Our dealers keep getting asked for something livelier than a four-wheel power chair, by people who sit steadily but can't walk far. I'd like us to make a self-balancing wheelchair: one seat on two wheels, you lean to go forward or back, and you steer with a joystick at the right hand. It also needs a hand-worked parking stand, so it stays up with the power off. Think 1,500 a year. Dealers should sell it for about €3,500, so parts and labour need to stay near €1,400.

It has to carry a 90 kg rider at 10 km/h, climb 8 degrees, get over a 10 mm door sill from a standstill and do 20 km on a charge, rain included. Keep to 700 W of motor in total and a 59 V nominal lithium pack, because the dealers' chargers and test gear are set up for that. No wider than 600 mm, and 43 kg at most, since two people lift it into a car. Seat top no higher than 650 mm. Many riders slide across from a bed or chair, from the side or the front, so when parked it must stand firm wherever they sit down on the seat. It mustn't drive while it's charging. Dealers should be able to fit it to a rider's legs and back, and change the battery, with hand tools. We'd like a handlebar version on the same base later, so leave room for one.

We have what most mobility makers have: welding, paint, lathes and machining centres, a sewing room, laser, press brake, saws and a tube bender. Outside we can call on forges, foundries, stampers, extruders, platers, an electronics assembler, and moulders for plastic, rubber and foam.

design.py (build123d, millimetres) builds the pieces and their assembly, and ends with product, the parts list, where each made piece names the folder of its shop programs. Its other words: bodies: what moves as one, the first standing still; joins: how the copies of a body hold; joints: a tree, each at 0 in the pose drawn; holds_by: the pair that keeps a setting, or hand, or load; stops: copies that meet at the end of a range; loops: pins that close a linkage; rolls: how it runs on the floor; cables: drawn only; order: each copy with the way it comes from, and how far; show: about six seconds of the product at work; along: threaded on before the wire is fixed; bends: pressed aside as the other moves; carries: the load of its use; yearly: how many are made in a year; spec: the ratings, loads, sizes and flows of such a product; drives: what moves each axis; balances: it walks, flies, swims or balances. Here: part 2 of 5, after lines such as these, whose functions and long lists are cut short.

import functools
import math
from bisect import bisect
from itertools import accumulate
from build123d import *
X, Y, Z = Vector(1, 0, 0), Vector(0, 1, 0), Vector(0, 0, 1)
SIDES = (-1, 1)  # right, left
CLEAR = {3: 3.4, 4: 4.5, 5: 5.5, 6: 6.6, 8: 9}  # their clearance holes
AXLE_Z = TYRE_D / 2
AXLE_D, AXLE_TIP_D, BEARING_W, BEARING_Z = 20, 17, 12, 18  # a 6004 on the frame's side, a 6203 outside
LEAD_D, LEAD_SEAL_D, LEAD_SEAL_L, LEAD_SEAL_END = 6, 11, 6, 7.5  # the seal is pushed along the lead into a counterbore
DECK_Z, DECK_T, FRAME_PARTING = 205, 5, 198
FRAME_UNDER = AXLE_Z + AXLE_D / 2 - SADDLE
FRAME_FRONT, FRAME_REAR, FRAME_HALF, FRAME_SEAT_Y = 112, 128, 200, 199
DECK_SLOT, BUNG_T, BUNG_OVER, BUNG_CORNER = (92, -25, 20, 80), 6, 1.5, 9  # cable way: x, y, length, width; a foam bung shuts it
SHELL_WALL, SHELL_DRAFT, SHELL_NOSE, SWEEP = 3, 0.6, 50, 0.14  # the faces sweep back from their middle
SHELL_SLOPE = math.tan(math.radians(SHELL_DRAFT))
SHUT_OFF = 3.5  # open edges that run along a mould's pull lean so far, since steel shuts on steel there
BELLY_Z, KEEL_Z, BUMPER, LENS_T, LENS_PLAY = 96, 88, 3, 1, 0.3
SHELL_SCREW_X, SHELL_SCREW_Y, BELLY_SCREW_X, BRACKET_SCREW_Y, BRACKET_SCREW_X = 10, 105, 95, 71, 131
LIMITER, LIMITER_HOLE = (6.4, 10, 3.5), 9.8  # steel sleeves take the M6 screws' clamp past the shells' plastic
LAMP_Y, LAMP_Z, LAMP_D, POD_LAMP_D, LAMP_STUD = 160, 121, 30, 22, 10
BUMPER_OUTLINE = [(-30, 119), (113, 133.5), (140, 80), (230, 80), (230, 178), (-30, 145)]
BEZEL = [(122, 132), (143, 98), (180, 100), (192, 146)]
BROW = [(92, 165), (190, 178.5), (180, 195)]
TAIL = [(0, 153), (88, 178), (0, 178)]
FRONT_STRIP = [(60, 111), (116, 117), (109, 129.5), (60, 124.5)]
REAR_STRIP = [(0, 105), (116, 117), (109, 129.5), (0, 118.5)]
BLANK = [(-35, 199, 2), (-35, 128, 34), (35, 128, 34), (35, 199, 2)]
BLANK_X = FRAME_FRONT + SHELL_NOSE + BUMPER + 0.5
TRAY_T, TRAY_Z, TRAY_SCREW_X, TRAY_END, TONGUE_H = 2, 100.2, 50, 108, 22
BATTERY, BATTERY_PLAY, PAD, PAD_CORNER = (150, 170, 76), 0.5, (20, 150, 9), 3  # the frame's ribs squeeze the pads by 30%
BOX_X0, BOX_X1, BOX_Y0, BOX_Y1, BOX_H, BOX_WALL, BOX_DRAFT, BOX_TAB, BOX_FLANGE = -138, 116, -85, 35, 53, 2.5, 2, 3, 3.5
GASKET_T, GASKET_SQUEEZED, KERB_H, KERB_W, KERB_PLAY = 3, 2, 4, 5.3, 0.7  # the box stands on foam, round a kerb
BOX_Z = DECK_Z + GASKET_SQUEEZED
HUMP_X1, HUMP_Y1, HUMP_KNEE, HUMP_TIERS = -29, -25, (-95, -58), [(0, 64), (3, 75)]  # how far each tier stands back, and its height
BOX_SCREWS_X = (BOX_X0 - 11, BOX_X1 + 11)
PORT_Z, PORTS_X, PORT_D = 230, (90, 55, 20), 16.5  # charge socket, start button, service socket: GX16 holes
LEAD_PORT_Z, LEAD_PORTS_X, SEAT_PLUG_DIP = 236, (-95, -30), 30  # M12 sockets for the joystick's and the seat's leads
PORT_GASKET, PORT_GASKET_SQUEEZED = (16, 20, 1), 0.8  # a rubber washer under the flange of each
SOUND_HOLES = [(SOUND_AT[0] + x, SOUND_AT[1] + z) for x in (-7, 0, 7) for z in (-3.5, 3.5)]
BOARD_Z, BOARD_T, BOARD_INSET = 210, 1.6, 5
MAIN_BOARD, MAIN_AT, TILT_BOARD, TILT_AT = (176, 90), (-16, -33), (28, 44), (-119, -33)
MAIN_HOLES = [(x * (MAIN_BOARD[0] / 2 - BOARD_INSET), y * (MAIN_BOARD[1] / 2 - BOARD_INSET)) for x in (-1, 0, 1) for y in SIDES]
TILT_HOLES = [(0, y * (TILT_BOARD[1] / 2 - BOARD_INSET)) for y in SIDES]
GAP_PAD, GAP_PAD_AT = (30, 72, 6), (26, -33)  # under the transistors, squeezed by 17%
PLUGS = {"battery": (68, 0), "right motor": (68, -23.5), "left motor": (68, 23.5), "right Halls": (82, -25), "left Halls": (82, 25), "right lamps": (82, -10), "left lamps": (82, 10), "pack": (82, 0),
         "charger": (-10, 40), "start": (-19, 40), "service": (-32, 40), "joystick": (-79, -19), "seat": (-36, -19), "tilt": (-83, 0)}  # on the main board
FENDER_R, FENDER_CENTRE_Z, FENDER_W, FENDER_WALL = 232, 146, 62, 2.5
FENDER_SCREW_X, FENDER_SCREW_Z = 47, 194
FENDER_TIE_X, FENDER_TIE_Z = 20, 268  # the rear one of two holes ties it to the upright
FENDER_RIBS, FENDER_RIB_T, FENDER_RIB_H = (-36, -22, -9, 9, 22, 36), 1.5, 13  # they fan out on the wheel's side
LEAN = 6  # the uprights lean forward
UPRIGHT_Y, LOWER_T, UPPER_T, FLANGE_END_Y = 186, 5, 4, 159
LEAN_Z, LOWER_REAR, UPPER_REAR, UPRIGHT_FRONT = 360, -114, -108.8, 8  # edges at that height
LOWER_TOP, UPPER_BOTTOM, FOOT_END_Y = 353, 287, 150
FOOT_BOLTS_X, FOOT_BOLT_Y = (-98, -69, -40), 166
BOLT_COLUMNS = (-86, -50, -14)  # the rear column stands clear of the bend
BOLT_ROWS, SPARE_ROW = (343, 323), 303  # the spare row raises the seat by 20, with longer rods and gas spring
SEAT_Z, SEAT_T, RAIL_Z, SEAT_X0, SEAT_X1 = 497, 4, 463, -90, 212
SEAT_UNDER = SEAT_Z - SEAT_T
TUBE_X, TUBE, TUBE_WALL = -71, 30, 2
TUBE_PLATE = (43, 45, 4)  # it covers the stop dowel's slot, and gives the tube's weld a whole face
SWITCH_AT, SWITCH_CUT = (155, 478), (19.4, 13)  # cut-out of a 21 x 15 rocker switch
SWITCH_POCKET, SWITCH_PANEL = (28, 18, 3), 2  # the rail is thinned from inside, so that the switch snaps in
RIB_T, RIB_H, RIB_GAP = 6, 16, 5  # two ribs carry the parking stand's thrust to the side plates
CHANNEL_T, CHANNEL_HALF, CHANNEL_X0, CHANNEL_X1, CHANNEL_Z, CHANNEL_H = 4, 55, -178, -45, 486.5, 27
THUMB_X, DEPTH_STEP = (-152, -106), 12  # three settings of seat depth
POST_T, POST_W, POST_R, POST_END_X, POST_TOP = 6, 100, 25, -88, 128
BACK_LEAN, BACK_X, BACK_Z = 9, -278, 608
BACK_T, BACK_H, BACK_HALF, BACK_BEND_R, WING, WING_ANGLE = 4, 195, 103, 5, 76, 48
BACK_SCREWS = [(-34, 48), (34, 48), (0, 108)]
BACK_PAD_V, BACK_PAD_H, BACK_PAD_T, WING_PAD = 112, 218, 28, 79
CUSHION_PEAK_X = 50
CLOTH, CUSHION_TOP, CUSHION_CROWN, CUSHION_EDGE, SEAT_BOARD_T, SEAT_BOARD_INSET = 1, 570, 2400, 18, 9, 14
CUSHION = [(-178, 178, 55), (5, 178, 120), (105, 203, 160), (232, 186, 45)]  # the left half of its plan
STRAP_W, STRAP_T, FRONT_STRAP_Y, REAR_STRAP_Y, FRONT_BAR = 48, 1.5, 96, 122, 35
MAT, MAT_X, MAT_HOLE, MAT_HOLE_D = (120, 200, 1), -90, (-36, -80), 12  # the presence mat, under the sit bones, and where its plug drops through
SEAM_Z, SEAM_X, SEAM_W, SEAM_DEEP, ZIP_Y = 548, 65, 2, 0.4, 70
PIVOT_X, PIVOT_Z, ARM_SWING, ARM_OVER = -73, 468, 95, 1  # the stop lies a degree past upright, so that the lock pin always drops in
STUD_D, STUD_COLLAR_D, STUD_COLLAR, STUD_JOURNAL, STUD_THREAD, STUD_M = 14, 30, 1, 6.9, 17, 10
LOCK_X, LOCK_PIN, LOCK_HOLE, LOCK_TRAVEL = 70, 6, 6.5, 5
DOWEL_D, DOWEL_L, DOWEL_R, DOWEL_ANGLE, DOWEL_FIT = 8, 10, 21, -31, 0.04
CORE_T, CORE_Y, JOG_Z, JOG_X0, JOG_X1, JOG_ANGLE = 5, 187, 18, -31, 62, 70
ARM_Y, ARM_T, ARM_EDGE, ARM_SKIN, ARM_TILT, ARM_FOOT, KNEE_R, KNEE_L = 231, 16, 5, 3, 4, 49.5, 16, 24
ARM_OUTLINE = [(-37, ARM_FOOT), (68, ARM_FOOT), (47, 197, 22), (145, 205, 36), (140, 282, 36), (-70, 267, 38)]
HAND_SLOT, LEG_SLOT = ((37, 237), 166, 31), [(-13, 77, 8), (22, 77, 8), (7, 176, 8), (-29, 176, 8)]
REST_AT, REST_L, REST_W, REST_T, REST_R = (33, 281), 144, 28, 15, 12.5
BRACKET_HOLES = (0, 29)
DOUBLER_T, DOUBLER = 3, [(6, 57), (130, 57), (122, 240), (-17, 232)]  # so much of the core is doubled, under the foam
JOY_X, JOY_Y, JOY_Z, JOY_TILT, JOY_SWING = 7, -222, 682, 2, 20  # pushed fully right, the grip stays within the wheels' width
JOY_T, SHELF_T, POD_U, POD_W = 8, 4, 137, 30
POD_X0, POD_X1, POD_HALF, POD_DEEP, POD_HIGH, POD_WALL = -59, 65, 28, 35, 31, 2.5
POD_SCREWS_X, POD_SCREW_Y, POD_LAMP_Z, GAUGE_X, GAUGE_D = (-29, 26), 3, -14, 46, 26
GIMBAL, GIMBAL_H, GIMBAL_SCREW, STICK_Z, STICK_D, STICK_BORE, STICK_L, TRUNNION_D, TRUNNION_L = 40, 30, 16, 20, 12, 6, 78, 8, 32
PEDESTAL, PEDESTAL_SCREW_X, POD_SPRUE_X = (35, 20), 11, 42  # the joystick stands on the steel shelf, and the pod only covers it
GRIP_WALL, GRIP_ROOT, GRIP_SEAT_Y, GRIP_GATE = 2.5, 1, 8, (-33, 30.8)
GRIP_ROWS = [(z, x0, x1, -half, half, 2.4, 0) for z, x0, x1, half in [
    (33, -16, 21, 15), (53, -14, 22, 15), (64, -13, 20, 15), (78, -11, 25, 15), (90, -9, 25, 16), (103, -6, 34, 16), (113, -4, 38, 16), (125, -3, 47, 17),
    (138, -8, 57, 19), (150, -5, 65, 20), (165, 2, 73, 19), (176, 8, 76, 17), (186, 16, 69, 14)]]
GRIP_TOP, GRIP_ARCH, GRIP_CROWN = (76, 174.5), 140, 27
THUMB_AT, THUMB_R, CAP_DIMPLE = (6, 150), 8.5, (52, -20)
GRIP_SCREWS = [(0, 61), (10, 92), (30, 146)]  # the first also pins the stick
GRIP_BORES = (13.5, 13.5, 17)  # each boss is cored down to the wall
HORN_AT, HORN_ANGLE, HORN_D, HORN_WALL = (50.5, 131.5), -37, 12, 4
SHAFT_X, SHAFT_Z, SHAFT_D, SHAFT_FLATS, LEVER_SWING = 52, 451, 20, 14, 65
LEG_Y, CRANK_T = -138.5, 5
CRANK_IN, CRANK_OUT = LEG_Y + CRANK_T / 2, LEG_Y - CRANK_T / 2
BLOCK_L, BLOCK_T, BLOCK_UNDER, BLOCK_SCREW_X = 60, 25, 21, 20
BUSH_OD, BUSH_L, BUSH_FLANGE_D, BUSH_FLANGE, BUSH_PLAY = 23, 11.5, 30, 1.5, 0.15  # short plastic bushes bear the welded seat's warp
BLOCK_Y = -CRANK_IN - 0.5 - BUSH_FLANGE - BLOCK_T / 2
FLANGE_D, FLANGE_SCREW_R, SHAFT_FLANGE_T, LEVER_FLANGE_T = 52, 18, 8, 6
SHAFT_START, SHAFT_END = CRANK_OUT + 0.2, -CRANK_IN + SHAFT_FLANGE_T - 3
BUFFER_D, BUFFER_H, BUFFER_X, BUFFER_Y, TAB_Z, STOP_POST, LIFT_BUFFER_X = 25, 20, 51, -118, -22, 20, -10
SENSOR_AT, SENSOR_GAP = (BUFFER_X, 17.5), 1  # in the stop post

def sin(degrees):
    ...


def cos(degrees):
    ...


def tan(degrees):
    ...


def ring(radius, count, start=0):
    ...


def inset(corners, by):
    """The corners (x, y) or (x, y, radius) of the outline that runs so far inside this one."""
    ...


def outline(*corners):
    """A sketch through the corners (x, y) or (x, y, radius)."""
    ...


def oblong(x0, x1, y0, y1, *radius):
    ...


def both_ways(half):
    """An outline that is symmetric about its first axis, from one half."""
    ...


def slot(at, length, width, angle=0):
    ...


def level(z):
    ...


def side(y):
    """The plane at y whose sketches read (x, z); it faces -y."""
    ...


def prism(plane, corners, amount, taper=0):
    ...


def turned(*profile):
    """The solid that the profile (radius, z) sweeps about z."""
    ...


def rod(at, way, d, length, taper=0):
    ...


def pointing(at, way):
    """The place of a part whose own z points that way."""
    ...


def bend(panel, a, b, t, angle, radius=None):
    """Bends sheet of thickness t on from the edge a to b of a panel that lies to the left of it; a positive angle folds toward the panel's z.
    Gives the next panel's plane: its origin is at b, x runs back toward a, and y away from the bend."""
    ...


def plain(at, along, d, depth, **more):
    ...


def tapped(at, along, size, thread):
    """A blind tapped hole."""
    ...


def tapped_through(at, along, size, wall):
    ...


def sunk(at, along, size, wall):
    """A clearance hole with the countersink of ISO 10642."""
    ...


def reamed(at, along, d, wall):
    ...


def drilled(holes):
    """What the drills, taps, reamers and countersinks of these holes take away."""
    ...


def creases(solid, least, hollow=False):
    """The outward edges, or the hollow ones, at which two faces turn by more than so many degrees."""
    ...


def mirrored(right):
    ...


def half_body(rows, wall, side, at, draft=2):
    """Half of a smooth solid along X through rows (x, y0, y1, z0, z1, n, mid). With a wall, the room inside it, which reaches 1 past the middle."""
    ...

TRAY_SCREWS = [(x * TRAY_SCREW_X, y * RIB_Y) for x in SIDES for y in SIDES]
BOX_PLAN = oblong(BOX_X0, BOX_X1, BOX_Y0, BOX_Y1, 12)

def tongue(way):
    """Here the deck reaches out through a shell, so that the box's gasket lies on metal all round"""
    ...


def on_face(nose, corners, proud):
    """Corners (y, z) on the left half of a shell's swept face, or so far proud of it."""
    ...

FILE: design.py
def shell_body(end, less):
    """A shell as a solid that faces +x, for a frame that ends at end; with less, the room inside."""
    nose, top = end + SHELL_NOSE - less, DECK_Z + end * SHELL_SLOPE
    half = [(top, 201, 6), (150, 201, 30), (100, 194, 14), (KEEL_Z, 181, 10), (KEEL_Z, 136, 8), (BELLY_Z, 126, 8)]
    chin = [(-30, 100), (230, 126.5), (230, 230), (-30, 230)]
    corner = Plane((end + SHELL_NOSE - SWEEP * 178, 178, DECK_Z), z_dir=(0.7, 0.62, 0.36))
    with BuildPart() as face:
        add(Solid.make_loft([on_face(nose, inset(chin, -22), -16), on_face(nose, chin, 0)], ruled=True))
        add(Solid.make_loft([on_face(nose, inset(BUMPER_OUTLINE, -16), -17), on_face(nose, BUMPER_OUTLINE, BUMPER)], ruled=True))
        extrude(level(70) * outline((-5, -5), (nose - 15.5 + 5 * SWEEP, -5), (nose - 15.5 - 220 * SWEEP, 220), (-5, 220)), 150)
        if end == FRAME_FRONT:  # a flat pad where the handlebar of the other version stands
            extrude(Plane.YZ.offset(BLANK_X - less - 12) * outline(*oblong(-42, 42, 120, 215)), 12, taper=18)
        split(bisect_by=Plane.XZ, keep=Keep.BOTTOM)
        split(bisect_by=corner.offset(-less), keep=Keep.BOTTOM)
        mirror(about=Plane.XZ)
        extrude(Plane.YZ * outline(*inset([(y, z, r) for z, y, r in both_ways(half)], less)), 200, taper=SHELL_DRAFT, mode=Mode.INTERSECT)
    return face.part


def shell_lenses(end):
    """Outline of each lens, and how far proud of the face it lies."""
    return [(BEZEL, BUMPER), (BROW, 0), (FRONT_STRIP, 0)] if end == FRAME_FRONT else [(BEZEL, BUMPER), (TAIL, 0), (REAR_STRIP, 0)]


@functools.cache
def shell_skin(end):
    nose, depth = end + SHELL_NOSE, LENS_T * math.hypot(1, SWEEP)
    recesses = [Solid.extrude(Face(on_face(nose, corners, proud - depth)), X * (depth + 0.5)) for corners, proud in shell_lenses(end)]
    for y in range(12, 110, 21):  # grooves across the chin
        top = 103 + y * 0.102
        recesses.append(prism(side(y + 1), [(nose - SWEEP * y + x, top + z) for x, z in ((-0.8, -0.5), (-12.4, -16.5), (3, -16.5), (3, -0.5))], 2))
    with BuildPart() as skin:
        add(shell_body(end, 0))
        add(recesses + [r.mirror(Plane.XZ) for r in recesses], mode=Mode.SUBTRACT)
        if end == FRAME_FRONT:
            extrude(Plane.YZ.offset(BLANK_X - LENS_T) * outline(*BLANK), 2, mode=Mode.SUBTRACT)
    return skin.part


def shell_holes(end):
    tops = [(end + SHELL_SCREW_X, s * SHELL_SCREW_Y, CLEAR[5]) for s in SIDES]
    if end == FRAME_FRONT:
        tops += [(BRACKET_SCREW_X, s * BRACKET_SCREW_Y, LIMITER_HOLE) for s in SIDES]
    return [plain((x, y, DECK_Z), -Z, d, 8) for x, y, d in tops] + [plain((BELLY_SCREW_X, s * BRACKET_SCREW_Y, BELLY_Z), Z, LIMITER_HOLE, 9) for s in SIDES]


def shell_room(end):
    """The corners between the face and the walls are rounded with half the wall"""
    room = shell_body(end, SHELL_WALL).solid()
    square = creases(room, 70).filter_by(lambda e: e.center().X > end)
    folds = creases(room, 50).filter_by(lambda e: e.center().X > end and (e.length > 60 or e.center().Z > FRAME_UNDER) and e not in square)
    return room.fillet(SHELL_WALL / 2, square + folds)


def shell_notches(end):
    """For the axle, the frame and the deck's tongue. Behind the wheel, the long edge falls away toward the axle"""
    way, high, clear = 1 if end == FRAME_FRONT else -1, DECK_Z + 40, 12
    notch = [(-1, 165.5), (clear - 1, 166.5), (clear, FRAME_UNDER - 0.5 - (end - clear) * tan(SHUT_OFF)), (end + 0.3, FRAME_UNDER - 0.5), (end + 0.3, high), (-1, high)]
    return [prism(side(250), notch, 500), prism(Plane((0, 0, DECK_Z - DECK_T), way * X, Z), inset(tongue(way), -0.3), high - DECK_Z + DECK_T)]


@functools.cache
def shell_moulding(end):
    with BuildPart() as shell:
        add(shell_skin(end))
        add(shell_room(end), mode=Mode.SUBTRACT)
        add(shell_notches(end), mode=Mode.SUBTRACT)
        add([rod((end + 15, s * LAMP_Y, LAMP_Z), X, LAMP_STUD + 1.5, 30) for s in SIDES], mode=Mode.SUBTRACT)
    return shell.part


def shell(end):
    with BuildPart() as part:
        add(shell_moulding(end))
        add(drilled(shell_holes(end)), mode=Mode.SUBTRACT)
    return part.part


def make_front_shell():
    return shell(FRAME_FRONT)


def make_rear_shell():
    return shell(FRAME_REAR)


STRETCH = math.hypot(1, SWEEP)
BEZEL_HOLE = (LAMP_Y * STRETCH, LAMP_Z, LAMP_STUD + 1)


def lens_outline(corners):
    return [(u, v, 0.6) for u, v in inset([(y * STRETCH, z) for y, z in corners], LENS_PLAY)]


def lens(corners):
    return prism(Plane.XY, lens_outline(corners), LENS_T)


def make_lamp_bezel():
    with BuildPart() as bezel:
        add(lens(BEZEL))
        add(rod(BEZEL_HOLE[:2], Z, BEZEL_HOLE[2], LENS_T), mode=Mode.SUBTRACT)
    return bezel.part


def make_brow_lens():
    return lens(BROW)


def make_tail_lens():
    return lens(TAIL)


def make_front_strip():
    return lens(FRONT_STRIP)


def make_rear_strip():
    return lens(REAR_STRIP)


def make_steering_blank():
    with BuildPart() as blank:
        extrude(outline(*inset(BLANK, LENS_PLAY)), LENS_T)
    return blank.part


CLINCH_HOLE = 8.75  # for M6 clinch nuts


def make_battery_tray():
    """A hat that hangs under the frame, with a tongue ahead of the battery, which slides out to the rear"""
    half, foot, wall, tongue, t = BATTERY[1] / 2 + BATTERY_PLAY - TRAY_T, 104, 62, BATTERY[0] / 2 + BATTERY_PLAY - TRAY_T, TRAY_T
    with BuildPart() as tray:
        extrude(outline(*both_ways([(-TRAY_END, half, 3), (TRAY_END, half, 3), (TRAY_END, 38, 3), (tongue, 38)])), t)
        panel = bend(Plane.XY, (tongue, -35), (tongue, 35), t, 90)
        extrude(panel * outline((0, 0), (70, 0), (70, TONGUE_H, 5), (0, TONGUE_H, 5)), t)
        for s in SIDES:
            panel, high = bend(Plane.XY, (s * foot, s * half), (-s * foot, s * half), t, 90), FRAME_UNDER - TRAY_Z - 4 * t
            neck = [(foot + wall, high - 8), (foot + wall, high), (foot - wall, high), (foot - wall, high - 8)]
            extrude(panel * outline((0, 0), (2 * foot, 0), (2 * foot, 10), *neck, (0, 10)), t)
            panel = bend(panel, *neck[1:3], t, -90)
            extrude(panel * outline((0, 0), (2 * wall, 0), (2 * wall, 24, 5), (0, 24, 5)), t)
        add([rod((x, y, 0), Z, CLEAR[5], 100) for x, y in TRAY_SCREWS], mode=Mode.SUBTRACT)
        add([rod((x * BELLY_SCREW_X, y * BRACKET_SCREW_Y, 0), Z, CLINCH_HOLE if x > 0 else CLEAR[6], t) for x in SIDES for y in SIDES], mode=Mode.SUBTRACT)
    return tray.part


def make_battery_holder():
    """An angle behind the battery, which the rear shell's two belly screws draw down on the tray"""
    half, root, t = BRACKET_SCREW_Y + 11, -BATTERY[0] / 2 - BATTERY_PLAY - 2 * TRAY_T, TRAY_T
    with BuildPart() as holder:
        extrude(outline((-TRAY_END, -half, 3), (root, -half), (root, half), (-TRAY_END, half, 3)), t)
        panel = bend(Plane.XY, (root, -half), (root, half), t, 90)
        extrude(panel * outline((0, 0), (2 * half, 0), (2 * half, TONGUE_H, 5), (0, TONGUE_H, 5)), t)
        add([rod((-BELLY_SCREW_X, s * BRACKET_SCREW_Y, 0), Z, CLINCH_HOLE, t) for s in SIDES], mode=Mode.SUBTRACT)
    return holder.part


def slab(length, width, height, radius):
    with BuildPart() as part:
        with BuildSketch():
            RectangleRounded(length, width, radius)
        extrude(amount=height)
    return part.part


def make_battery():
    with BuildPart() as battery:
        add(slab(*BATTERY, 9))
        fillet(battery.edges().group_by(Axis.Z)[0] + battery.edges().group_by(Axis.Z)[-1], 3)
    return battery.part


def make_battery_pad():
    return slab(*PAD, PAD_CORNER)


def make_gap_pad():
    return slab(*GAP_PAD, 2)


def board(size, holes):
    with BuildPart() as part:
        add(slab(*size, BOARD_T, 3))
        add([rod((x, y, 0), Z, 3.2, BOARD_T) for x, y in holes], mode=Mode.SUBTRACT)
    return part.part


def make_main_board():
    return board(MAIN_BOARD, MAIN_HOLES)


def make_tilt_board():
    return board(TILT_BOARD, TILT_HOLES)


def box_wall(x, s, z):
    """The point on the box's left (1) or right (-1) wall, and the way out of it."""
    return Vector(x, (BOX_Y1 if s > 0 else BOX_Y0) - s * (z - BOX_Z) * tan(BOX_DRAFT), z), Vector(0, s * cos(BOX_DRAFT), sin(BOX_DRAFT))


PORT_SEATS = [box_wall(x, 1, PORT_Z) for x in PORTS_X] + [box_wall(x, -1, LEAD_PORT_Z) for x in LEAD_PORTS_X]
PORT_FLANGES = [(at + out * PORT_GASKET_SQUEEZED, out) for at, out in PORT_SEATS]
PORTS, LEAD_PORTS = PORT_FLANGES[:len(PORTS_X)], PORT_FLANGES[len(PORTS_X):]
BOX_HOLES = [plain(at - Z * BOX_Z, -out, d, 10) for (at, out), d in [*[(p, PORT_D) for p in PORT_SEATS], *[(box_wall(x, 1, z), 3) for x, z in SOUND_HOLES]]]


def hump(back):
    """It stands in the box's rear right corner."""
    return [BOX_PLAN[0], (HUMP_X1 - back, BOX_Y0, 9), (HUMP_X1 - back, HUMP_Y1 - back, 9), (HUMP_KNEE[0] + back, HUMP_Y1 - back, 12), (BOX_X0, HUMP_KNEE[1] - back, 12)]


@functools.cache
def box_body(less):
    with BuildPart() as body:
        for plan, high, edge in [(BOX_PLAN, BOX_H, 6), *[(hump(back), high, 3.5) for back, high in HUMP_TIERS]]:
            block = prism(Plane.XY, inset(plan, less), high - less, BOX_DRAFT)
            add(block.fillet(edge - less, block.faces().sort_by(Axis.Z)[-1].edges()))
        if not less:
            extrude(outline(*inset(BOX_PLAN, -BOX_FLANGE)), BOX_TAB, taper=3)
            for x, root in zip(BOX_SCREWS_X, (BOX_X0 + 2, BOX_X1 - 2)):
                tip = x + math.copysign(8, x)
                extrude(outline((root, -20), (tip, -12, 5), (tip, 12, 5), (root, 20)), BOX_TAB, taper=3)
            fillet(creases(body.solid(), 60, hollow=True).filter_by(lambda e: e.length > BOX_TAB + 1), BOX_WALL / 2)  # the roots of walls and hump
    return body.part


def box_moulding():
    with BuildPart() as box:
        add(box_body(0))
        add(box_body(BOX_WALL), mode=Mode.SUBTRACT)
        add([rod((x, 0, 0), Z, CLEAR[5], BOX_TAB) for x in BOX_SCREWS_X], mode=Mode.SUBTRACT)
    return box.part


GASKET_OUTSIDE, GASKET_INSIDE = inset(BOX_PLAN, -BOX_FLANGE), inset(BOX_PLAN, BOX_WALL)


def make_box_gasket():
    with BuildPart() as gasket:
        with BuildSketch():
            add(outline(*GASKET_OUTSIDE))
            add(outline(*GASKET_INSIDE), mode=Mode.SUBTRACT)
        extrude(amount=GASKET_T)
    return gasket.part


CHARGE_LEAD_Y = 6
BUNG_LEADS = [(CHARGE_LEAD_Y, 3.5), *[(MAIN_AT[1] + PLUGS[name][1], d) for name, d in (("battery", LEAD_D), ("right motor", LEAD_D), ("left motor", LEAD_D), ("right lamps", 3), ("left lamps", 3))]]
BUNG = inset(oblong(-DECK_SLOT[2] / 2, DECK_SLOT[2] / 2, -DECK_SLOT[3] / 2, DECK_SLOT[3] / 2, BUNG_CORNER - BUNG_OVER), -BUNG_OVER)
BUNG_HOLES = [(0, y - DECK_SLOT[1], d) for y, d in BUNG_LEADS]


def make_cable_bung():
    """Closed-cell foam. The leads are laid in through knife slits, which have no width"""
    with BuildPart() as bung:
        extrude(outline(*BUNG), BUNG_T)
        add([rod((x, y, 0), Z, d, BUNG_T) for x, y, d in BUNG_HOLES], mode=Mode.SUBTRACT)
    return bung.part


def make_top_box():
    with BuildPart() as box:
        add(box_moulding())
        add(drilled(BOX_HOLES), mode=Mode.SUBTRACT)
    return box.part


def fender_body(less):
    """The fender's own origin is the centre of its arch, on the face that is screwed to the frame; z runs outward."""
    far = FENDER_W + 10 + less
    profile = [(-20, far), (-20, 0), (132, 0, 6), (138, 3, 6), (163, 4, 6), (168, 7, 6), (202, 12, 40), (FENDER_R - 2, 38, 30), (FENDER_R + 1, far)]
    return turned((0, far), (0, less), *[c for c in inset(profile, less) if c[0] > 0 and c[1] < far - less - 1], (FENDER_R + 1 - less, far))


def fender_trim():
    """What is kept of that bowl: the arch, a web down to the frame, and an outer edge that draws in toward the tips."""
    foot = FRAME_UNDER + 2 - FENDER_CENTRE_Z
    half = [(57, foot, 4), (60, 76, 22), (84, 88), (240, 186), (240, 260)]
    with BuildPart() as trim:
        extrude(level(-5) * outline(*half, *[(-c[0], *c[1:]) for c in half[::-1]]), FENDER_W + 20)
        extrude(side(300) * outline((-250, -10), (250, -10), (250, 4), (150, FENDER_W - 6, 90), (0, FENDER_W + 0.5, 500), (-150, FENDER_W - 6, 90), (-250, 4)), 300, mode=Mode.INTERSECT)
    return trim.part


def make_fender():
    ties = [(s * FENDER_TIE_X, FENDER_TIE_Z - FENDER_CENTRE_Z) for s in SIDES]
    rib = prism(level(1), oblong(-FENDER_RIB_T / 2, FENDER_RIB_T / 2, 30, FENDER_R), FENDER_RIB_H - 1, 0.6)
    room = fender_body(FENDER_WALL) - [*[rib.rotate(Axis.Z, angle) for angle in FENDER_RIBS], *[rod((x, y, 1), Z, 8.4, FENDER_RIB_H - 1, 0.6) for x, y in ties]]
    with BuildPart() as fender:
        add(fender_body(0))
        add(room, mode=Mode.SUBTRACT)
        add(fender_trim(), mode=Mode.INTERSECT)
        add([rod((s * FENDER_SCREW_X, FENDER_SCREW_Z - FENDER_CENTRE_Z, 0), Z, CLEAR[5], 5) for s in SIDES], mode=Mode.SUBTRACT)
        add([rod((x, y, FENDER_RIB_H), -Z, 3.5, FENDER_RIB_H, 0.6) for x, y in ties], mode=Mode.SUBTRACT)
        add(rod((0, AXLE_Z - FENDER_CENTRE_Z, FENDER_WALL), -Z, AXLE_D + 4, FENDER_WALL), mode=Mode.SUBTRACT)  # a notch for the axle
    return fender.part


# ================================================================ uprights and seat frame (drawn on the right, where they stand)
def leaning(x, z):
    """The point at height z of the upright's line that passes x at LEAN_Z."""
    return x + (z - LEAN_Z) * tan(LEAN), z


UPRIGHT_SCREWS = [leaning(x, z) for z in BOLT_ROWS for x in BOLT_COLUMNS]
LOWER_HOLES = [sunk((x, -UPRIGHT_Y - LOWER_T, z), Y, 6, LOWER_T) for x, z in UPRIGHT_SCREWS] + [plain((-FENDER_TIE_X, -UPRIGHT_Y - LOWER_T, FENDER_TIE_Z), Y, CLEAR[4], LOWER_T + 3)]


def make_right_lower_upright():
    t, web, foot = LOWER_T, side(-UPRIGHT_Y), DECK_Z + 2 * LOWER_T
    rear = LOWER_REAR + 2 * t / cos(LEAN)
    heel, toe = leaning(rear, foot), leaning(UPRIGHT_FRONT, foot)
    with BuildPart() as upright:
        extrude(web * outline(heel, toe, (*leaning(UPRIGHT_FRONT, LOWER_TOP), 3), leaning(rear, LOWER_TOP)), t)
        panel = bend(web, leaning(rear, LOWER_TOP - 1), leaning(rear, foot + t), t, -90)
        long, wide = (LOWER_TOP - 1 - foot - t) / cos(LEAN), UPRIGHT_Y - t - FLANGE_END_Y
        extrude(panel * outline((0, 0), (long, 0), (long, wide, 3), (0, wide, 3)), t)
        panel = bend(web, (heel[0] + t, foot), toe, t, -90)
        long, wide = toe[0] - heel[0] - t, UPRIGHT_Y - t - FOOT_END_Y
        extrude(panel * outline((0, 0), (long, 0), (long, wide, 5), (0, wide, 5)), t)
        add([rod((x, -FOOT_BOLT_Y, DECK_Z), Z, CLEAR[8], t) for x in FOOT_BOLTS_X], mode=Mode.SUBTRACT)
        add(drilled(LOWER_HOLES), mode=Mode.SUBTRACT)
    return upright.part


def make_left_lower_upright():
    return mirrored(make_right_lower_upright())


SIDE_PLATE_HOLES = [plain((PIVOT_X + LOCK_X, -UPRIGHT_Y, PIVOT_Z), Y, LOCK_HOLE, UPPER_T + 4)]


def side_plate(switch):
    t, web = UPPER_T, side(UPPER_T - UPRIGHT_Y)
    rear = UPPER_REAR + 2 * t / cos(LEAN)
    with BuildPart() as plate:
        with BuildSketch(web):
            add(outline(leaning(rear, UPPER_BOTTOM), (*leaning(UPRIGHT_FRONT, UPPER_BOTTOM), 3), (*leaning(UPRIGHT_FRONT, RAIL_Z), 20), (SEAT_X1 - 10, RAIL_Z, 22), (SEAT_X1, SEAT_UNDER), leaning(rear, SEAT_UNDER)))
            with Locations(*UPRIGHT_SCREWS, *[leaning(x, SPARE_ROW) for x in BOLT_COLUMNS]):
                Circle(CLEAR[6] / 2, mode=Mode.SUBTRACT)
            with Locations((PIVOT_X, PIVOT_Z)):
                Circle(STUD_D / 2 + 0.1, mode=Mode.SUBTRACT)
            play = 0.2  # the stop dowel runs in this arc, and meets its ends
            short = math.degrees(play / DOWEL_R)
            SlotArc(Edge.make_circle(DOWEL_R, Plane((PIVOT_X, PIVOT_Z, 0)), DOWEL_ANGLE - ARM_OVER + short, DOWEL_ANGLE + ARM_SWING - short), DOWEL_D + 2 * play, mode=Mode.SUBTRACT)
            if switch:
                with Locations(SWITCH_AT):
                    Rectangle(*SWITCH_CUT, mode=Mode.SUBTRACT)
        extrude(amount=t)
        panel = bend(web, leaning(rear, SEAT_UNDER - 2), leaning(rear, UPPER_BOTTOM + 1), t, -90)
        long, wide = (SEAT_UNDER - UPPER_BOTTOM - 3) / cos(LEAN), UPRIGHT_Y - 2 * t - FLANGE_END_Y
        extrude(panel * outline((0, 0), (long, 0), (long, wide, 3), (0, wide, 3)), t)
        add(drilled(SIDE_PLATE_HOLES), mode=Mode.SUBTRACT)
    return plate.part


def make_right_side_plate():
    length, width, corner = SWITCH_POCKET
    with BuildPart() as plate:
        add(side_plate(switch=True))
        with BuildSketch(side(UPPER_T - UPRIGHT_Y)), Locations(SWITCH_AT):
            RectangleRounded(length, width, corner)
        extrude(amount=UPPER_T - SWITCH_PANEL, mode=Mode.SUBTRACT)
    return plate.part


def make_left_side_plate():
    return mirrored(side_plate(switch=False))


BLOCK_SCREWS = [(SHAFT_X + x * BLOCK_SCREW_X, s * BLOCK_Y) for s in SIDES for x in SIDES]
SEAT_HOLES = [sunk((x, y, SEAT_T), -Z, 5, SEAT_T) for x, y in BLOCK_SCREWS] + [sunk((LIFT_BUFFER_X, LEG_Y, SEAT_T), -Z, 6, SEAT_T)]
WINDOW_X0, WINDOW_X1 = TUBE_X + TUBE / 2 + 3, SEAT_X1 - FRONT_BAR


def make_seat_plate():
    """A flat ring under the cushion."""
    window = [(WINDOW_X0, 152, 5), (-30, 152, 5), (-30, 100, 12), (124, 100, 12), (124, 150, 12), (WINDOW_X1, 150, 12)]
    with BuildPart() as plate:
        with BuildSketch():
            add(outline(*oblong(SEAT_X0, SEAT_X1, -UPRIGHT_Y, UPRIGHT_Y, 2)))
            add(outline(*both_ways(window)), mode=Mode.SUBTRACT)
            add([slot((58, s * 155), 92, 26) for s in SIDES], mode=Mode.SUBTRACT)
        extrude(amount=SEAT_T)
        add(drilled(SEAT_HOLES), mode=Mode.SUBTRACT)
    return plate.part


TUBE_L, STOP_POST_L = UPRIGHT_Y - UPPER_T - TUBE_PLATE[2] - CHANNEL_HALF, SEAT_UNDER - SHAFT_Z - TAB_Z - BUFFER_H


def make_cross_tube():
    with BuildPart() as tube:
        with BuildSketch():
            RectangleRounded(TUBE, TUBE, 1.5 * TUBE_WALL)
            RectangleRounded(TUBE - 2 * TUBE_WALL, TUBE - 2 * TUBE_WALL, 0.5 * TUBE_WALL, mode=Mode.SUBTRACT)
        extrude(amount=TUBE_L)
    return tube.part


def make_tube_plate():
    return slab(*TUBE_PLATE, 3)


RIB_HALF = UPRIGHT_Y - UPPER_T


def make_seat_rib():
    with BuildPart() as rib:
        Box(RIB_T, 2 * RIB_HALF, RIB_H, align=(Align.CENTER, Align.CENTER, Align.MAX))
    return rib.part


SENSOR_HOLE = [plain((0, -STOP_POST / 2, SENSOR_AT[1] - TAB_Z - BUFFER_H), Y, 7, STOP_POST + 8, tap=8, pitch=1, tap_depth=STOP_POST + 3)]


def make_stop_post():
    with BuildPart() as post:
        add(slab(STOP_POST, STOP_POST, STOP_POST_L, 1))
        add(drilled(SENSOR_HOLE), mode=Mode.SUBTRACT)
    return post.part


def make_back_channel():
    t, half, long = CHANNEL_T, CHANNEL_HALF - 2 * CHANNEL_T, CHANNEL_X1 - CHANNEL_X0
    web = level(-t)
    with BuildPart() as channel:
        with BuildSketch(web):
            add(outline(*oblong(CHANNEL_X0, CHANNEL_X1, -half, half)))
            with Locations(*[(x + k * DEPTH_STEP, 0) for x in THUMB_X for k in (-1, 0, 1)]):
                Circle(CLEAR[6] / 2, mode=Mode.SUBTRACT)
        extrude(amount=t)
        for a, b, radii in (((CHANNEL_X0, -half), (CHANNEL_X1, -half), (16, 3)), ((CHANNEL_X1, half), (CHANNEL_X0, half), (3, 16))):
            panel, deep = bend(web, a, b, t, -90), CHANNEL_H - 2 * t
            extrude(panel * outline((0, 0), (long, 0), (long, deep, radii[0]), (0, deep, radii[1])), t)
    return channel.part


STUD_SHOULDER = STUD_COLLAR + STUD_JOURNAL
STUD_END, STUD_RELIEF, STUD_ROOT = STUD_SHOULDER + STUD_THREAD, 2.5, 3.95
STUD_SPIGOT = 2  # it stops short in the side plate, and a plug weld fills the hole from inside
STUD_JOURNAL_PROFILE = [(STUD_COLLAR_D / 2, STUD_COLLAR), (STUD_D / 2 - 0.04, STUD_COLLAR), (STUD_D / 2 - 0.04, STUD_SHOULDER)]
STUD_TIP = [(STUD_M / 2, STUD_END - 1), (STUD_M / 2 - 1, STUD_END)]


def make_pivot_stud():
    relief = [(STUD_ROOT, STUD_SHOULDER), (STUD_ROOT, STUD_SHOULDER + STUD_RELIEF), (STUD_M / 2, STUD_SHOULDER + STUD_RELIEF)]
    return turned((0, -STUD_SPIGOT), (STUD_D / 2, -STUD_SPIGOT), (STUD_D / 2, 0), (STUD_COLLAR_D / 2, 0), *STUD_JOURNAL_PROFILE, *relief, *STUD_TIP, (0, STUD_END))


# ================================================================ backrest and cushion
BACK = Plane((BACK_X, 0, BACK_Z), Y, (cos(BACK_LEAN), 0, sin(BACK_LEAN)))  # the post's rear face: across, up, forward
POST_HOLES = [*[tapped_through(BACK.from_local_coords(p), BACK.z_dir, 5, POST_T) for p in BACK_SCREWS], *[tapped_through((x, 0, CHANNEL_Z), Z, 6, POST_T) for x in THUMB_X]]
BACK_HOLES = [sunk((u, v, -BACK_T), Z, 5, BACK_T) for u, v in BACK_SCREWS]
POST_HEEL = -(BACK_Z - CHANNEL_Z) / cos(BACK_LEAN) + (POST_R + POST_T) * tan(45 - BACK_LEAN / 2)


def make_back_post():
    half = POST_W / 2
    with BuildPart() as post:
        extrude(BACK * outline((-half, POST_HEEL), (half, POST_HEEL), (half, POST_TOP, 20), (-half, POST_TOP, 20)), POST_T)
        panel = bend(BACK, (-half, POST_HEEL), (half, POST_HEEL), POST_T, 90 - BACK_LEAN, POST_R)
        long = POST_END_X - panel.origin.X
        extrude(panel * outline((0, 0), (POST_W, 0), (POST_W, long, 8), (0, long, 8)), POST_T)
        add(drilled(POST_HOLES), mode=Mode.SUBTRACT)
    return post.part


def make_back_shell():
    middle, notch = level(-BACK_T), BACK_H - 8
    with BuildPart() as shell:
        extrude(middle * outline((-BACK_HALF, 0), (BACK_HALF, 0), (BACK_HALF, BACK_H), (79, BACK_H, 2), (79, notch, 2), (-79, notch, 2), (-79, BACK_H, 2), (-BACK_HALF, BACK_H)), BACK_T)
        for a, b in (((BACK_HALF, 0), (BACK_HALF, BACK_H)), ((-BACK_HALF, BACK_H), (-BACK_HALF, 0))):
            panel = bend(middle, a, b, BACK_T, WING_ANGLE, BACK_BEND_R)
            extrude(panel * outline((0, 0), (BACK_H, 0), (BACK_H, WING, 36), (0, WING, 36)), BACK_T)
        add(drilled(BACK_HOLES), mode=Mode.SUBTRACT)
    return shell.part


BACK_CORNER = BACK_HALF + BACK_BEND_R * tan(WING_ANGLE / 2)


@functools.cache
def pillow(wing, less):
    """One of the backrest's three quilted panels, on z = 0; they are mitred where they meet."""
    half, tall = BACK_PAD_H / 2, BACK_PAD_T - less
    plan = [(-30, -half, 16), (WING_PAD, -half, 24), (WING_PAD, half, 24), (-30, half, 16)] if wing else oblong(-BACK_CORNER - 30, BACK_CORNER + 30, -half, half, 16)
    with BuildPart() as pad:
        extrude(outline(*inset(plan, less)), tall, taper=2)
        fillet(pad.faces().sort_by(Axis.Z)[-1].edges(), 12 - less)
        for x, way in ((0, 1),) if wing else ((-BACK_CORNER, 1), (BACK_CORNER, -1)):
            split(bisect_by=Plane((x, 0, 0), z_dir=(way * cos(WING_ANGLE / 2), 0, -sin(WING_ANGLE / 2))).offset(less + 0.05))
    return pad.part


def post_room():
    return prism(level(-1), oblong(-POST_W / 2 - 1, POST_W / 2 + 1, -BACK_PAD_H, POST_TOP - BACK_PAD_V + 1, 5), POST_T + 1.5, 3)


def make_back_foam():
    with BuildPart() as foam:
        add(pillow(False, CLOTH))
        add(post_room(), mode=Mode.SUBTRACT)
    return foam.part


def make_wing_foam():
    with BuildPart() as foam:
        add(pillow(True, CLOTH))
    return foam.part


def cloth_over(outer, inner):
    with BuildPart() as cover:
        add(outer)
        add(inner, mode=Mode.SUBTRACT)
    return cover.part


def make_back_cover():
    with BuildPart() as cover:
        add(cloth_over(pillow(False, 0), pillow(False, CLOTH)))
        split(bisect_by=level(POST_T + 0.5))  # its hem ends in front of the post
    return cover.part


def make_wing_cover():
    return cloth_over(pillow(True, 0), pillow(True, CLOTH))


@functools.cache
def cushion(less):
    with BuildPart() as pad:
        extrude(outline(*inset(both_ways(CUSHION), less)), CUSHION_TOP - SEAT_Z, taper=1.5)
        with Locations((CUSHION_PEAK_X, 0, CUSHION_TOP - SEAT_Z - CLOTH - CUSHION_CROWN)):
            Sphere(CUSHION_CROWN - less, rotation=(90, 0, -90), mode=Mode.INTERSECT)
        fillet(pad.faces().sort_by(Axis.Z)[-1].edges(), CUSHION_EDGE - less)
    return pad.part


def board_room():
    return prism(level(-1), inset(both_ways(CUSHION), SEAT_BOARD_INSET - 1), SEAT_BOARD_T + 1, 3)


def make_seat_foam():
    with BuildPart() as foam:
        add(cushion(CLOTH))
        add(board_room(), mode=Mode.SUBTRACT)
    return foam.part

def make_seat_cover():
    """A seam runs round its top panel, and one down each side."""
    high, half = SEAM_Z - SEAT_Z - CLOTH, SEAM_W / 2
    seams = prism(side(250), [(-250, high + half), (-250, high - half), (SEAM_X - half, high - half), (SEAM_X - half, -1), (SEAM_X + half, -1), (SEAM_X + half, high - half), (250, high - half), (250, high + half)], 500)
    with BuildPart() as cover:
        add(cloth_over(cushion(0), cushion(CLOTH)))
        add(seams - cushion(SEAM_DEEP), mode=Mode.SUBTRACT)
    return cover.part


def make_seat_lining():
    with BuildPart() as lining:
        with BuildSketch():
            add(outline(*both_ways(CUSHION)))
            with Locations(MAT_HOLE):
                Circle(MAT_HOLE_D / 2, mode=Mode.SUBTRACT)
        extrude(amount=CLOTH)
    return lining.part


SEAT_BOARD = inset(both_ways(CUSHION), SEAT_BOARD_INSET)
VENTS, VENT_D = [(x, y) for x in (60, 140) for y in (-55, 55)], 20


def make_seat_board():
    with BuildPart() as part:
        extrude(outline(*SEAT_BOARD), SEAT_BOARD_T)
        add([rod(p, Z, VENT_D, SEAT_BOARD_T) for p in VENTS] + [rod(MAT_HOLE, Z, MAT_HOLE_D, SEAT_BOARD_T)], mode=Mode.SUBTRACT)
    return part.part


def strap(x0, x1, deep):
    """Hook-and-loop webbing, round a bar of the seat frame from x0 to x1."""
    with BuildPart() as band:
        with BuildSketch(Plane.XZ):
            add(outline((x0 - STRAP_T, 0), (x0 - STRAP_T, -deep - STRAP_T, 2), (x1 + STRAP_T, -deep - STRAP_T, 2), (x1 + STRAP_T, 0)))
            add(outline(*oblong(x0, x1, -deep, 0)), mode=Mode.SUBTRACT)
            add([outline(*oblong(a, b, -STRAP_T, 0)) for a, b in ((x0 - 12, x0 - 1), (x1 + 1, x1 + 12))])
        extrude(amount=STRAP_W / 2, both=True)
    return band.part


def make_front_strap():
    return strap(WINDOW_X1, SEAT_X1, SEAT_T)


def make_rear_strap():
    return strap(SEAT_X0, WINDOW_X0, SEAT_T + TUBE)


# ================================================================ armrests
JOY = Pos(JOY_X, JOY_Y, JOY_Z) * Rot(0, -JOY_TILT, 0)
BRACKET_POINTS = [(JOY_X - PIVOT_X + u * cos(JOY_TILT), JOY_Z - PIVOT_Z + u * sin(JOY_TILT)) for u in BRACKET_HOLES]
SPACER_D = 10
DOWEL_AT = (DOWEL_R * cos(DOWEL_ANGLE), DOWEL_R * sin(DOWEL_ANGLE))
CORE_OUT = -CORE_Y - CORE_T
CORE_HOLES = [reamed((0, CORE_OUT, 0), Y, STUD_D, CORE_T), reamed((DOWEL_AT[0], CORE_OUT, DOWEL_AT[1]), Y, DOWEL_D - DOWEL_FIT, CORE_T),
              plain((LOCK_X, CORE_OUT, 0), Y, 9, CORE_T + 9, tap=10, pitch=1, tap_depth=CORE_T + 3)]
CORE_TAPS = [tapped_through((x, -ARM_Y - CORE_T / 2, z), Y, 5, CORE_T) for x, z in BRACKET_POINTS]


def on_rest(along, down):
    """A point so far along the arm's top from its middle, and so far below."""
    return REST_AT[0] + along * cos(ARM_TILT) + down * sin(ARM_TILT), REST_AT[1] + along * sin(ARM_TILT) - down * cos(ARM_TILT)


def arm_slots(grow):
    at, length, width = HAND_SLOT
    return [slot(at, length + 2 * grow, width + 2 * grow, ARM_TILT), outline(*inset(LEG_SLOT, -grow))]


REST_REACH = REST_L / 2 - 2 * ARM_SKIN
REST_FOLD = on_rest(REST_REACH, 1.5 * CORE_T), on_rest(-REST_REACH, 1.5 * CORE_T)


def arm_plate(foot):
    """The core's upright part, from the height foot."""
    edge, down = inset(ARM_OUTLINE, ARM_SKIN), 1.5 * CORE_T
    with BuildSketch() as plate:
        add(outline((JOG_X0, foot), (JOG_X1, foot), edge[2], edge[3], (*on_rest(103, down + 5), 30), *REST_FOLD, (*on_rest(-98, down + 7), 30)))
        add(arm_slots(ARM_SKIN), mode=Mode.SUBTRACT)
    return plate.sketch


JOG_L = (ARM_Y - CORE_Y - CORE_T / 2 - 3 * CORE_T * (1 - cos(JOG_ANGLE))) / sin(JOG_ANGLE)
JOG_TOP = JOG_Z + 3 * CORE_T * sin(JOG_ANGLE) + JOG_L * cos(JOG_ANGLE)


@functools.cache
def arm_core():
    t, cheek, plate, wide = CORE_T, side(-CORE_Y), side(CORE_T / 2 - ARM_Y), JOG_X1 - JOG_X0
    with BuildPart() as core:
        extrude(cheek * outline((JOG_X0, JOG_Z), (-19, -18, 16), (88, -18, 16), (88, JOG_Z - t, 8), (JOG_X1, JOG_Z - t, 3), (JOG_X1, JOG_Z)), t)
        panel = bend(cheek, (JOG_X1, JOG_Z), (JOG_X0, JOG_Z), t, JOG_ANGLE)
        extrude(panel * outline(*oblong(0, wide, 0, JOG_L)), t)
        bend(panel, (wide, JOG_L), (0, JOG_L), t, -JOG_ANGLE)
        extrude(plate * arm_plate(JOG_TOP), t)
        panel, out = bend(plate, *REST_FOLD, t, 90), REST_R + REST_W - ARM_SKIN - 1.5 * t
        extrude(panel * outline((0, 0), (2 * REST_REACH, 0), (2 * REST_REACH, out, 9), (0, out, 9)), t)
        add(drilled(CORE_HOLES), mode=Mode.SUBTRACT)
    return core.part


def make_arm_doubler():
    with BuildPart() as doubler:
        with BuildSketch():
            add(arm_plate(JOG_TOP))
            add(outline(*DOUBLER), mode=Mode.INTERSECT)
            with Locations(*BRACKET_POINTS):
                Circle(CLEAR[5] / 2, mode=Mode.SUBTRACT)
        extrude(amount=DOUBLER_T)
    return doubler.part


DOUBLERS = [side(y).location for y in (CORE_T / 2 + DOUBLER_T - ARM_Y, ARM_Y - CORE_T / 2)]  # on the cores' inner faces


def make_right_arm_core():
    with BuildPart() as core:
        add(arm_core())
        add(drilled(CORE_TAPS), mode=Mode.SUBTRACT)
    return core.part


def make_left_arm_core():
    return mirrored(arm_core())


REST = Plane((REST_AT[0], -ARM_Y - REST_R, REST_AT[1]), (cos(ARM_TILT), 0, sin(ARM_TILT)), (-sin(ARM_TILT), 0, cos(ARM_TILT)))


@functools.cache
def arm_skin():
    """A plate with two slots, which curves in to the pivot below and out into the rest above."""
    knee, curl = Axis((0, KNEE_R - ARM_Y, ARM_FOOT), X), Axis(REST.origin - REST.z_dir * REST_R, -REST.x_dir)
    with BuildPart() as rest:
        extrude(REST * outline((-REST_L / 2, 0), (REST_L / 2, 0), (REST_L / 2, -REST_W, 14), (-REST_L / 2, -REST_W, 14)), REST_T / 2, both=True)
        fillet([e for e in rest.faces().filter_by(REST).edges() if e.center().Y < REST.origin.Y - 1], ARM_EDGE + 1)
        root = rest.faces().sort_by(Axis.Y)[-1]
        revolve(root, curl, 90)
        extrude(root.rotate(curl, 90), 4)
    with BuildPart() as skin:
        with BuildSketch(side(ARM_T / 2 - ARM_Y)):
            add(outline(*ARM_OUTLINE))
            add(arm_slots(0), mode=Mode.SUBTRACT)
        extrude(amount=ARM_T)
        fillet([e for e in skin.faces().filter_by(Axis.Y).edges() if e.center().Z > ARM_FOOT + 1], ARM_EDGE)
        root = skin.faces().sort_by(Axis.Z)[0]
        revolve(root, knee, JOG_ANGLE)
        extrude(root.rotate(knee, JOG_ANGLE), KNEE_L)
        add(rest.part)
    return skin.part


def arm_pad(spacers):
    with BuildPart() as pad:
        add(arm_skin())
        add([arm_core(), DOUBLERS[0] * make_arm_doubler()], mode=Mode.SUBTRACT)
        if spacers:
            add([rod((x, -ARM_Y - ARM_T, z), Y, SPACER_D - 0.3, 2 * ARM_T) for x, z in BRACKET_POINTS], mode=Mode.SUBTRACT)
    return pad.part


def make_right_arm_pad():
    return arm_pad(spacers=True)


def make_left_arm_pad():
    return mirrored(arm_pad(spacers=False))


# ================================================================ joystick
BRACKET_Y = -ARM_Y - ARM_T / 2 - JOY_Y
SHELF_UNDER, SHELF_HALF = POD_W - POD_DEEP - SHELF_T, 15
SHELF_X0, SHELF_X1 = POD_U + POD_X0 - 3, POD_U + POD_X1 - 12
PEDESTAL_SCREWS, PEDESTAL_H = [(s * PEDESTAL_SCREW_X, POD_SCREW_Y) for s in SIDES], POD_DEEP + POD_HIGH - POD_WALL - GIMBAL_H
SHELF_HOLES = [plain((POD_U + x, POD_SCREW_Y, SHELF_UNDER), Z, d, SHELF_T + 3) for x, d in [*[(x, 4.5) for x in POD_SCREWS_X], *[(x, CLEAR[6]) for x, y in PEDESTAL_SCREWS]]]
PEDESTAL_HOLES = [plain((x, 0, 0), Z, CLEAR[6], PEDESTAL_H + 3) for x, y in PEDESTAL_SCREWS]
BRACKET_BORES = [plain((u, BRACKET_Y, 0), -Y, CLEAR[5], JOY_T + 3) for u in BRACKET_HOLES]


def make_joystick_bracket():
    with BuildPart() as bracket:
        extrude(side(BRACKET_Y) * outline((-10, -21, 3), (SHELF_X0 - 30, -21), (SHELF_X1, SHELF_UNDER - 4, 3), (SHELF_X1, SHELF_UNDER), (SHELF_X0, SHELF_UNDER), (SHELF_X0, POD_W - POD_DEEP), (SHELF_X0 - 4, 10, 3), (-10, 10, 3)), JOY_T)
        add(drilled(BRACKET_BORES), mode=Mode.SUBTRACT)
    return bracket.part


def make_pod_shelf():
    with BuildPart() as shelf:
        extrude(level(SHELF_UNDER) * outline((SHELF_X0, BRACKET_Y - JOY_T), (SHELF_X1, BRACKET_Y - JOY_T), (SHELF_X1, SHELF_HALF, 4), (SHELF_X0, SHELF_HALF, 4)), SHELF_T)
        add([rod((POD_U + POD_SPRUE_X, 0, SHELF_UNDER), Z, 6, SHELF_T), *drilled(SHELF_HOLES)], mode=Mode.SUBTRACT)  # the front hole clears the pod's sprue mark
    return shelf.part


def make_joystick_pedestal():
    with BuildPart() as pedestal:
        Box(*PEDESTAL, PEDESTAL_H, align=(Align.CENTER, Align.CENTER, Align.MIN))
        add(drilled(PEDESTAL_HOLES), mode=Mode.SUBTRACT)
    return pedestal.part


def pod_half(way, less):
    """The pod's cover (1) or base (-1) as a solid; with less, the room inside."""
    end, far = (POD_HIGH, oblong(-37, POD_X1 - 1, -27, 27, 6)) if way > 0 else (-POD_DEEP, oblong(-53, POD_X1 - 1, -17, 17, 6))
    with BuildPart() as half:
        loft([outline(*inset(oblong(POD_X0, POD_X1, -POD_HALF, POD_HALF, 6), less)), level(end - way * less) * outline(*inset(far, less))], ruled=True)
        fillet(half.faces().sort_by(Axis.Z)[-(way > 0)].edges(), 3.2 - less)
        if not less:  # the seam of the front cap
            add([rod((POD_X1 - 8, s * (POD_HALF + 0.2), 0), Vector(0, s * (far[2][1] - POD_HALF), end), 1.6, abs(end) + 2) for s in SIDES], mode=Mode.SUBTRACT)
    return half.part


POD_FRONT = Vector(POD_DEEP, 0, -1).normalized()
POD_LAMP_AT = Vector(POD_X1 + POD_LAMP_Z / POD_DEEP, 0, POD_LAMP_Z)
POD_CABLE_AT = (15, -10)  # y and z in the rear wall
POD_HOLES = [plain(POD_LAMP_AT, -POD_FRONT, LAMP_STUD + 0.5, 8), plain((POD_X0, *POD_CABLE_AT), X, 5.5, 9)]
POD_DIMPLES = [plain((CAP_DIMPLE[0], s * (POD_HALF + 11 * CAP_DIMPLE[1] / POD_DEEP), CAP_DIMPLE[1]), Vector(0, -s * POD_DEEP, 11).normalized(), 4, 0.5) for s in SIDES]  # spot-drilled
GIMBAL_SCREWS = [(x * GIMBAL_SCREW, y * GIMBAL_SCREW) for x in SIDES for y in SIDES]


def pod_screw_holes():
    return [rod((x, POD_SCREW_Y, -POD_DEEP), Z, 5.3, POD_DEEP, 0.6) for x in POD_SCREWS_X]


def pod_base_moulding():
    floor = POD_WALL - POD_DEEP
    with BuildPart() as base:
        add(pod_half(-1, 0))
        add(pod_half(-1, POD_WALL), mode=Mode.SUBTRACT)
        add([rod((x, POD_SCREW_Y, floor - 1), Z, 10.5, 1 - floor, 1) for x in POD_SCREWS_X])
        add(pod_screw_holes(), mode=Mode.SUBTRACT)
        with BuildSketch(level(-POD_DEEP)), Locations((0, POD_SCREW_Y)):
            Rectangle(PEDESTAL[0] + 0.6, PEDESTAL[1] + 0.6)
        extrude(amount=POD_WALL, mode=Mode.SUBTRACT)
        for s in SIDES:  # lips that locate the cover
            y = POD_HALF - POD_WALL - 0.25
            extrude(Plane.YZ.offset(-30) * outline((s * (y - 0.1), 2.5), (s * (y - 1.3), 2.5), (s * (y - 1.5), -7), (s * (y + 0.8), -2), (s * y, -0.2)), 80)
    return base.part


def make_pod_base():
    with BuildPart() as base:
        add(pod_base_moulding())
        add(drilled(POD_HOLES + [dimple | {"depth": 1.7} for dimple in POD_DIMPLES]), mode=Mode.SUBTRACT)
    return base.part


def make_pod_cover():
    roof = POD_HIGH - POD_WALL
    with BuildPart() as cover:
        add(pod_half(1, 0))
        add(pod_half(1, POD_WALL), mode=Mode.SUBTRACT)
        add([rod((x, POD_SCREW_Y, roof + 1), -Z, 8.8, roof + 1, 0.6) for x in POD_SCREWS_X])
        add([rod((x, POD_SCREW_Y, 0), Z, 3.6, roof, 0.6) for x in POD_SCREWS_X], mode=Mode.SUBTRACT)
        add([rod((x, y, roof), Z, d, POD_WALL) for x, y, d in [(0, 0, 24), (GAUGE_X, 0, 6), *[(*p, CLEAR[3]) for p in GIMBAL_SCREWS]]], mode=Mode.SUBTRACT)
    return cover.part


HORN_WAY = Vector(cos(HORN_ANGLE), 0, sin(HORN_ANGLE))
HORN_SEAT = Vector(HORN_AT[0], 0, HORN_AT[1])


@functools.cache
def grip_body(hand, less):
    """Half of the grip, on the side hand, above the stick's pivot; with less, the room inside."""
    centre = Vector(GRIP_TOP[0], 0, GRIP_TOP[1] - GRIP_ARCH)
    rest = [(0, 28.5), (29.5, 30.3, 0.8), (29.5, 31.9, 0.8), (17, 35.4), (10, 42), (0, 42)] if less else [(0, 26), (33, 28.3, 2), (33, 33, 2), (19, 37.5, 8), (12, 45), (0, 45)]
    with BuildPart() as above:  # the head is arched both ways
        with BuildSketch(Plane(centre, Z, -X)):
            add(outline(*oblong(GRIP_ARCH - GRIP_CROWN + 4, GRIP_ARCH + 40, -21.5, 21.5)))
            with Locations((GRIP_ARCH - GRIP_CROWN, 0)):
                Circle(GRIP_CROWN - less, mode=Mode.SUBTRACT)
        revolve(axis=Axis(centre, -Y), revolution_arc=55)
    with BuildPart() as half:
        add(half_body(GRIP_ROWS, less, hand, Plane((0, 0, 0), Z, Y)))
        add(above.part.rotate(Axis(centre, Y), 5), mode=Mode.SUBTRACT)
        if less:  # inside, the crown is rounded into the wall
            fillet(half.faces().filter_by(GeomType.TORUS).edges().sort_by(SortBy.LENGTH)[-1], less / 2)
        this_side = prism(side(-hand * bool(less)), oblong(-50, 50, 0, 200), -hand * 50)
        add(turned(*rest) & this_side)  # the hand rest
        add(side(0) * Pos(THUMB_AT) * Solid.make_sphere(THUMB_R - less) & this_side)  # the thumb's knob
    return half.part


def grip_inside(hand):
    """Ribs that seat the stick, the horn button's web, and the screw bosses."""
    ribs = [prism(side(0), oblong(-25, 35, z - 0.9, z + 0.9), -hand * 16, -0.6) for z in (50, 74)]
    web = prism(side(0) * Pos(HORN_AT) * Rot(0, 0, HORN_ANGLE), oblong(-HORN_WALL, 3, -8.5, 8.5), -hand * 20, -0.6)
    return [*ribs, web, *[rod((x, 0, z), Y * hand, 9.2 if hand > 0 else 6.2, 22, -0.6) for x, z in GRIP_SCREWS]]


def horn_seat():
    return pointing(HORN_SEAT, HORN_WAY) * turned((0, 8), (7.2, 8), (7.2, 0), (HORN_D / 2, 0), (HORN_D / 2, -HORN_WALL), (7.2, -HORN_WALL), (7.2, -HORN_WALL - 8), (0, -HORN_WALL - 8))


def screw_wells(hand):
    return [rod((x, GRIP_SEAT_Y, z), Y, 6, 15, -1) for x, z in GRIP_SCREWS if hand > 0]


def grip_room(hand):
    """Ribs, web and bosses are rounded into the wall"""
    with BuildPart() as room:
        add(grip_body(hand, GRIP_WALL))
        for feature in grip_inside(hand):
            add(feature, mode=Mode.SUBTRACT)
            roots = creases(room.solid(), 60).filter_by(GeomType.BSPLINE)
            fillet(roots.filter_by(lambda e: feature.distance_to(e @ 0.5) < 0.01 and hand * (e @ 0.5).Y > GRIP_WALL), GRIP_ROOT)
    return room.part


def grip(hand):
    bores = [rod((x, -hand, z), Y * hand, 3.2 if hand > 0 else 2.5, deep, 0.5 * (hand < 0)) for (x, z), deep in zip(GRIP_SCREWS, GRIP_BORES)]
    with BuildPart() as half:
        add(grip_body(hand, 0))
        add(grip_room(hand), mode=Mode.SUBTRACT)
        add([rod((0, 0, 20), Z, STICK_D + 0.1, STICK_L - 19), horn_seat(), *bores, *screw_wells(hand)], mode=Mode.SUBTRACT)
    return half.part


def make_right_grip():
    return grip(-1)


def make_left_grip():
    return grip(1)


# ================================================================ parking stand
BLOCK_H = SEAT_UNDER - SHAFT_Z
BLOCK_HOLES = [reamed((0, -BLOCK_T / 2, 0), Y, BUSH_OD, BLOCK_T), *[tapped((s * BLOCK_SCREW_X, 0, BLOCK_H), -Z, 5, 14) for s in SIDES]]


def make_bearing_block():
    with BuildPart() as block:
        extrude(Plane.XZ * outline(*oblong(-BLOCK_L / 2, BLOCK_L / 2, -BLOCK_UNDER, BLOCK_H)), BLOCK_T / 2, both=True)
        add(drilled(BLOCK_HOLES), mode=Mode.SUBTRACT)
    return block.part


SHAFT_HOLES = [tapped((0, SHAFT_START, 0), Y, 8, 16)]


def make_cross_shaft():
    with BuildPart() as shaft:
        add(rod((0, SHAFT_START, 0), Y, SHAFT_D, SHAFT_END - SHAFT_START))
        for s in SIDES:  # two flats drive the crank
            extrude(side(CRANK_IN) * outline(*oblong(-SHAFT_D, SHAFT_D, s * SHAFT_FLATS / 2, s * SHAFT_D)), CRANK_T, mode=Mode.SUBTRACT)
        add(drilled(SHAFT_HOLES), mode=Mode.SUBTRACT)
    return shaft.part


FLANGE_SCREWS = ring(FLANGE_SCREW_R, 3, 20)
FLANGE_TAPS = [tapped_through((x, y, SHAFT_FLANGE_T), -Z, 6, SHAFT_FLANGE_T) for x, y in FLANGE_SCREWS]


def flange(thickness):
    with BuildPart() as disc:
        with BuildSketch():
            Circle(FLANGE_D / 2)
            Circle(SHAFT_D / 2 + 0.1, mode=Mode.SUBTRACT)
        extrude(amount=thickness)
    return disc.part


def make_shaft_flange():
    with BuildPart() as disc:
        add(flange(SHAFT_FLANGE_T))
        add(drilled(FLANGE_TAPS), mode=Mode.SUBTRACT)
    return disc.part


FLANGE_BORES = [plain((x, y, LEVER_FLANGE_T), -Z, CLEAR[6], LEVER_FLANGE_T + 3) for x, y in FLANGE_SCREWS]


def make_lever_flange():
    with BuildPart() as disc:
        add(flange(LEVER_FLANGE_T))
        add(drilled(FLANGE_BORES), mode=Mode.SUBTRACT)
    return disc.part
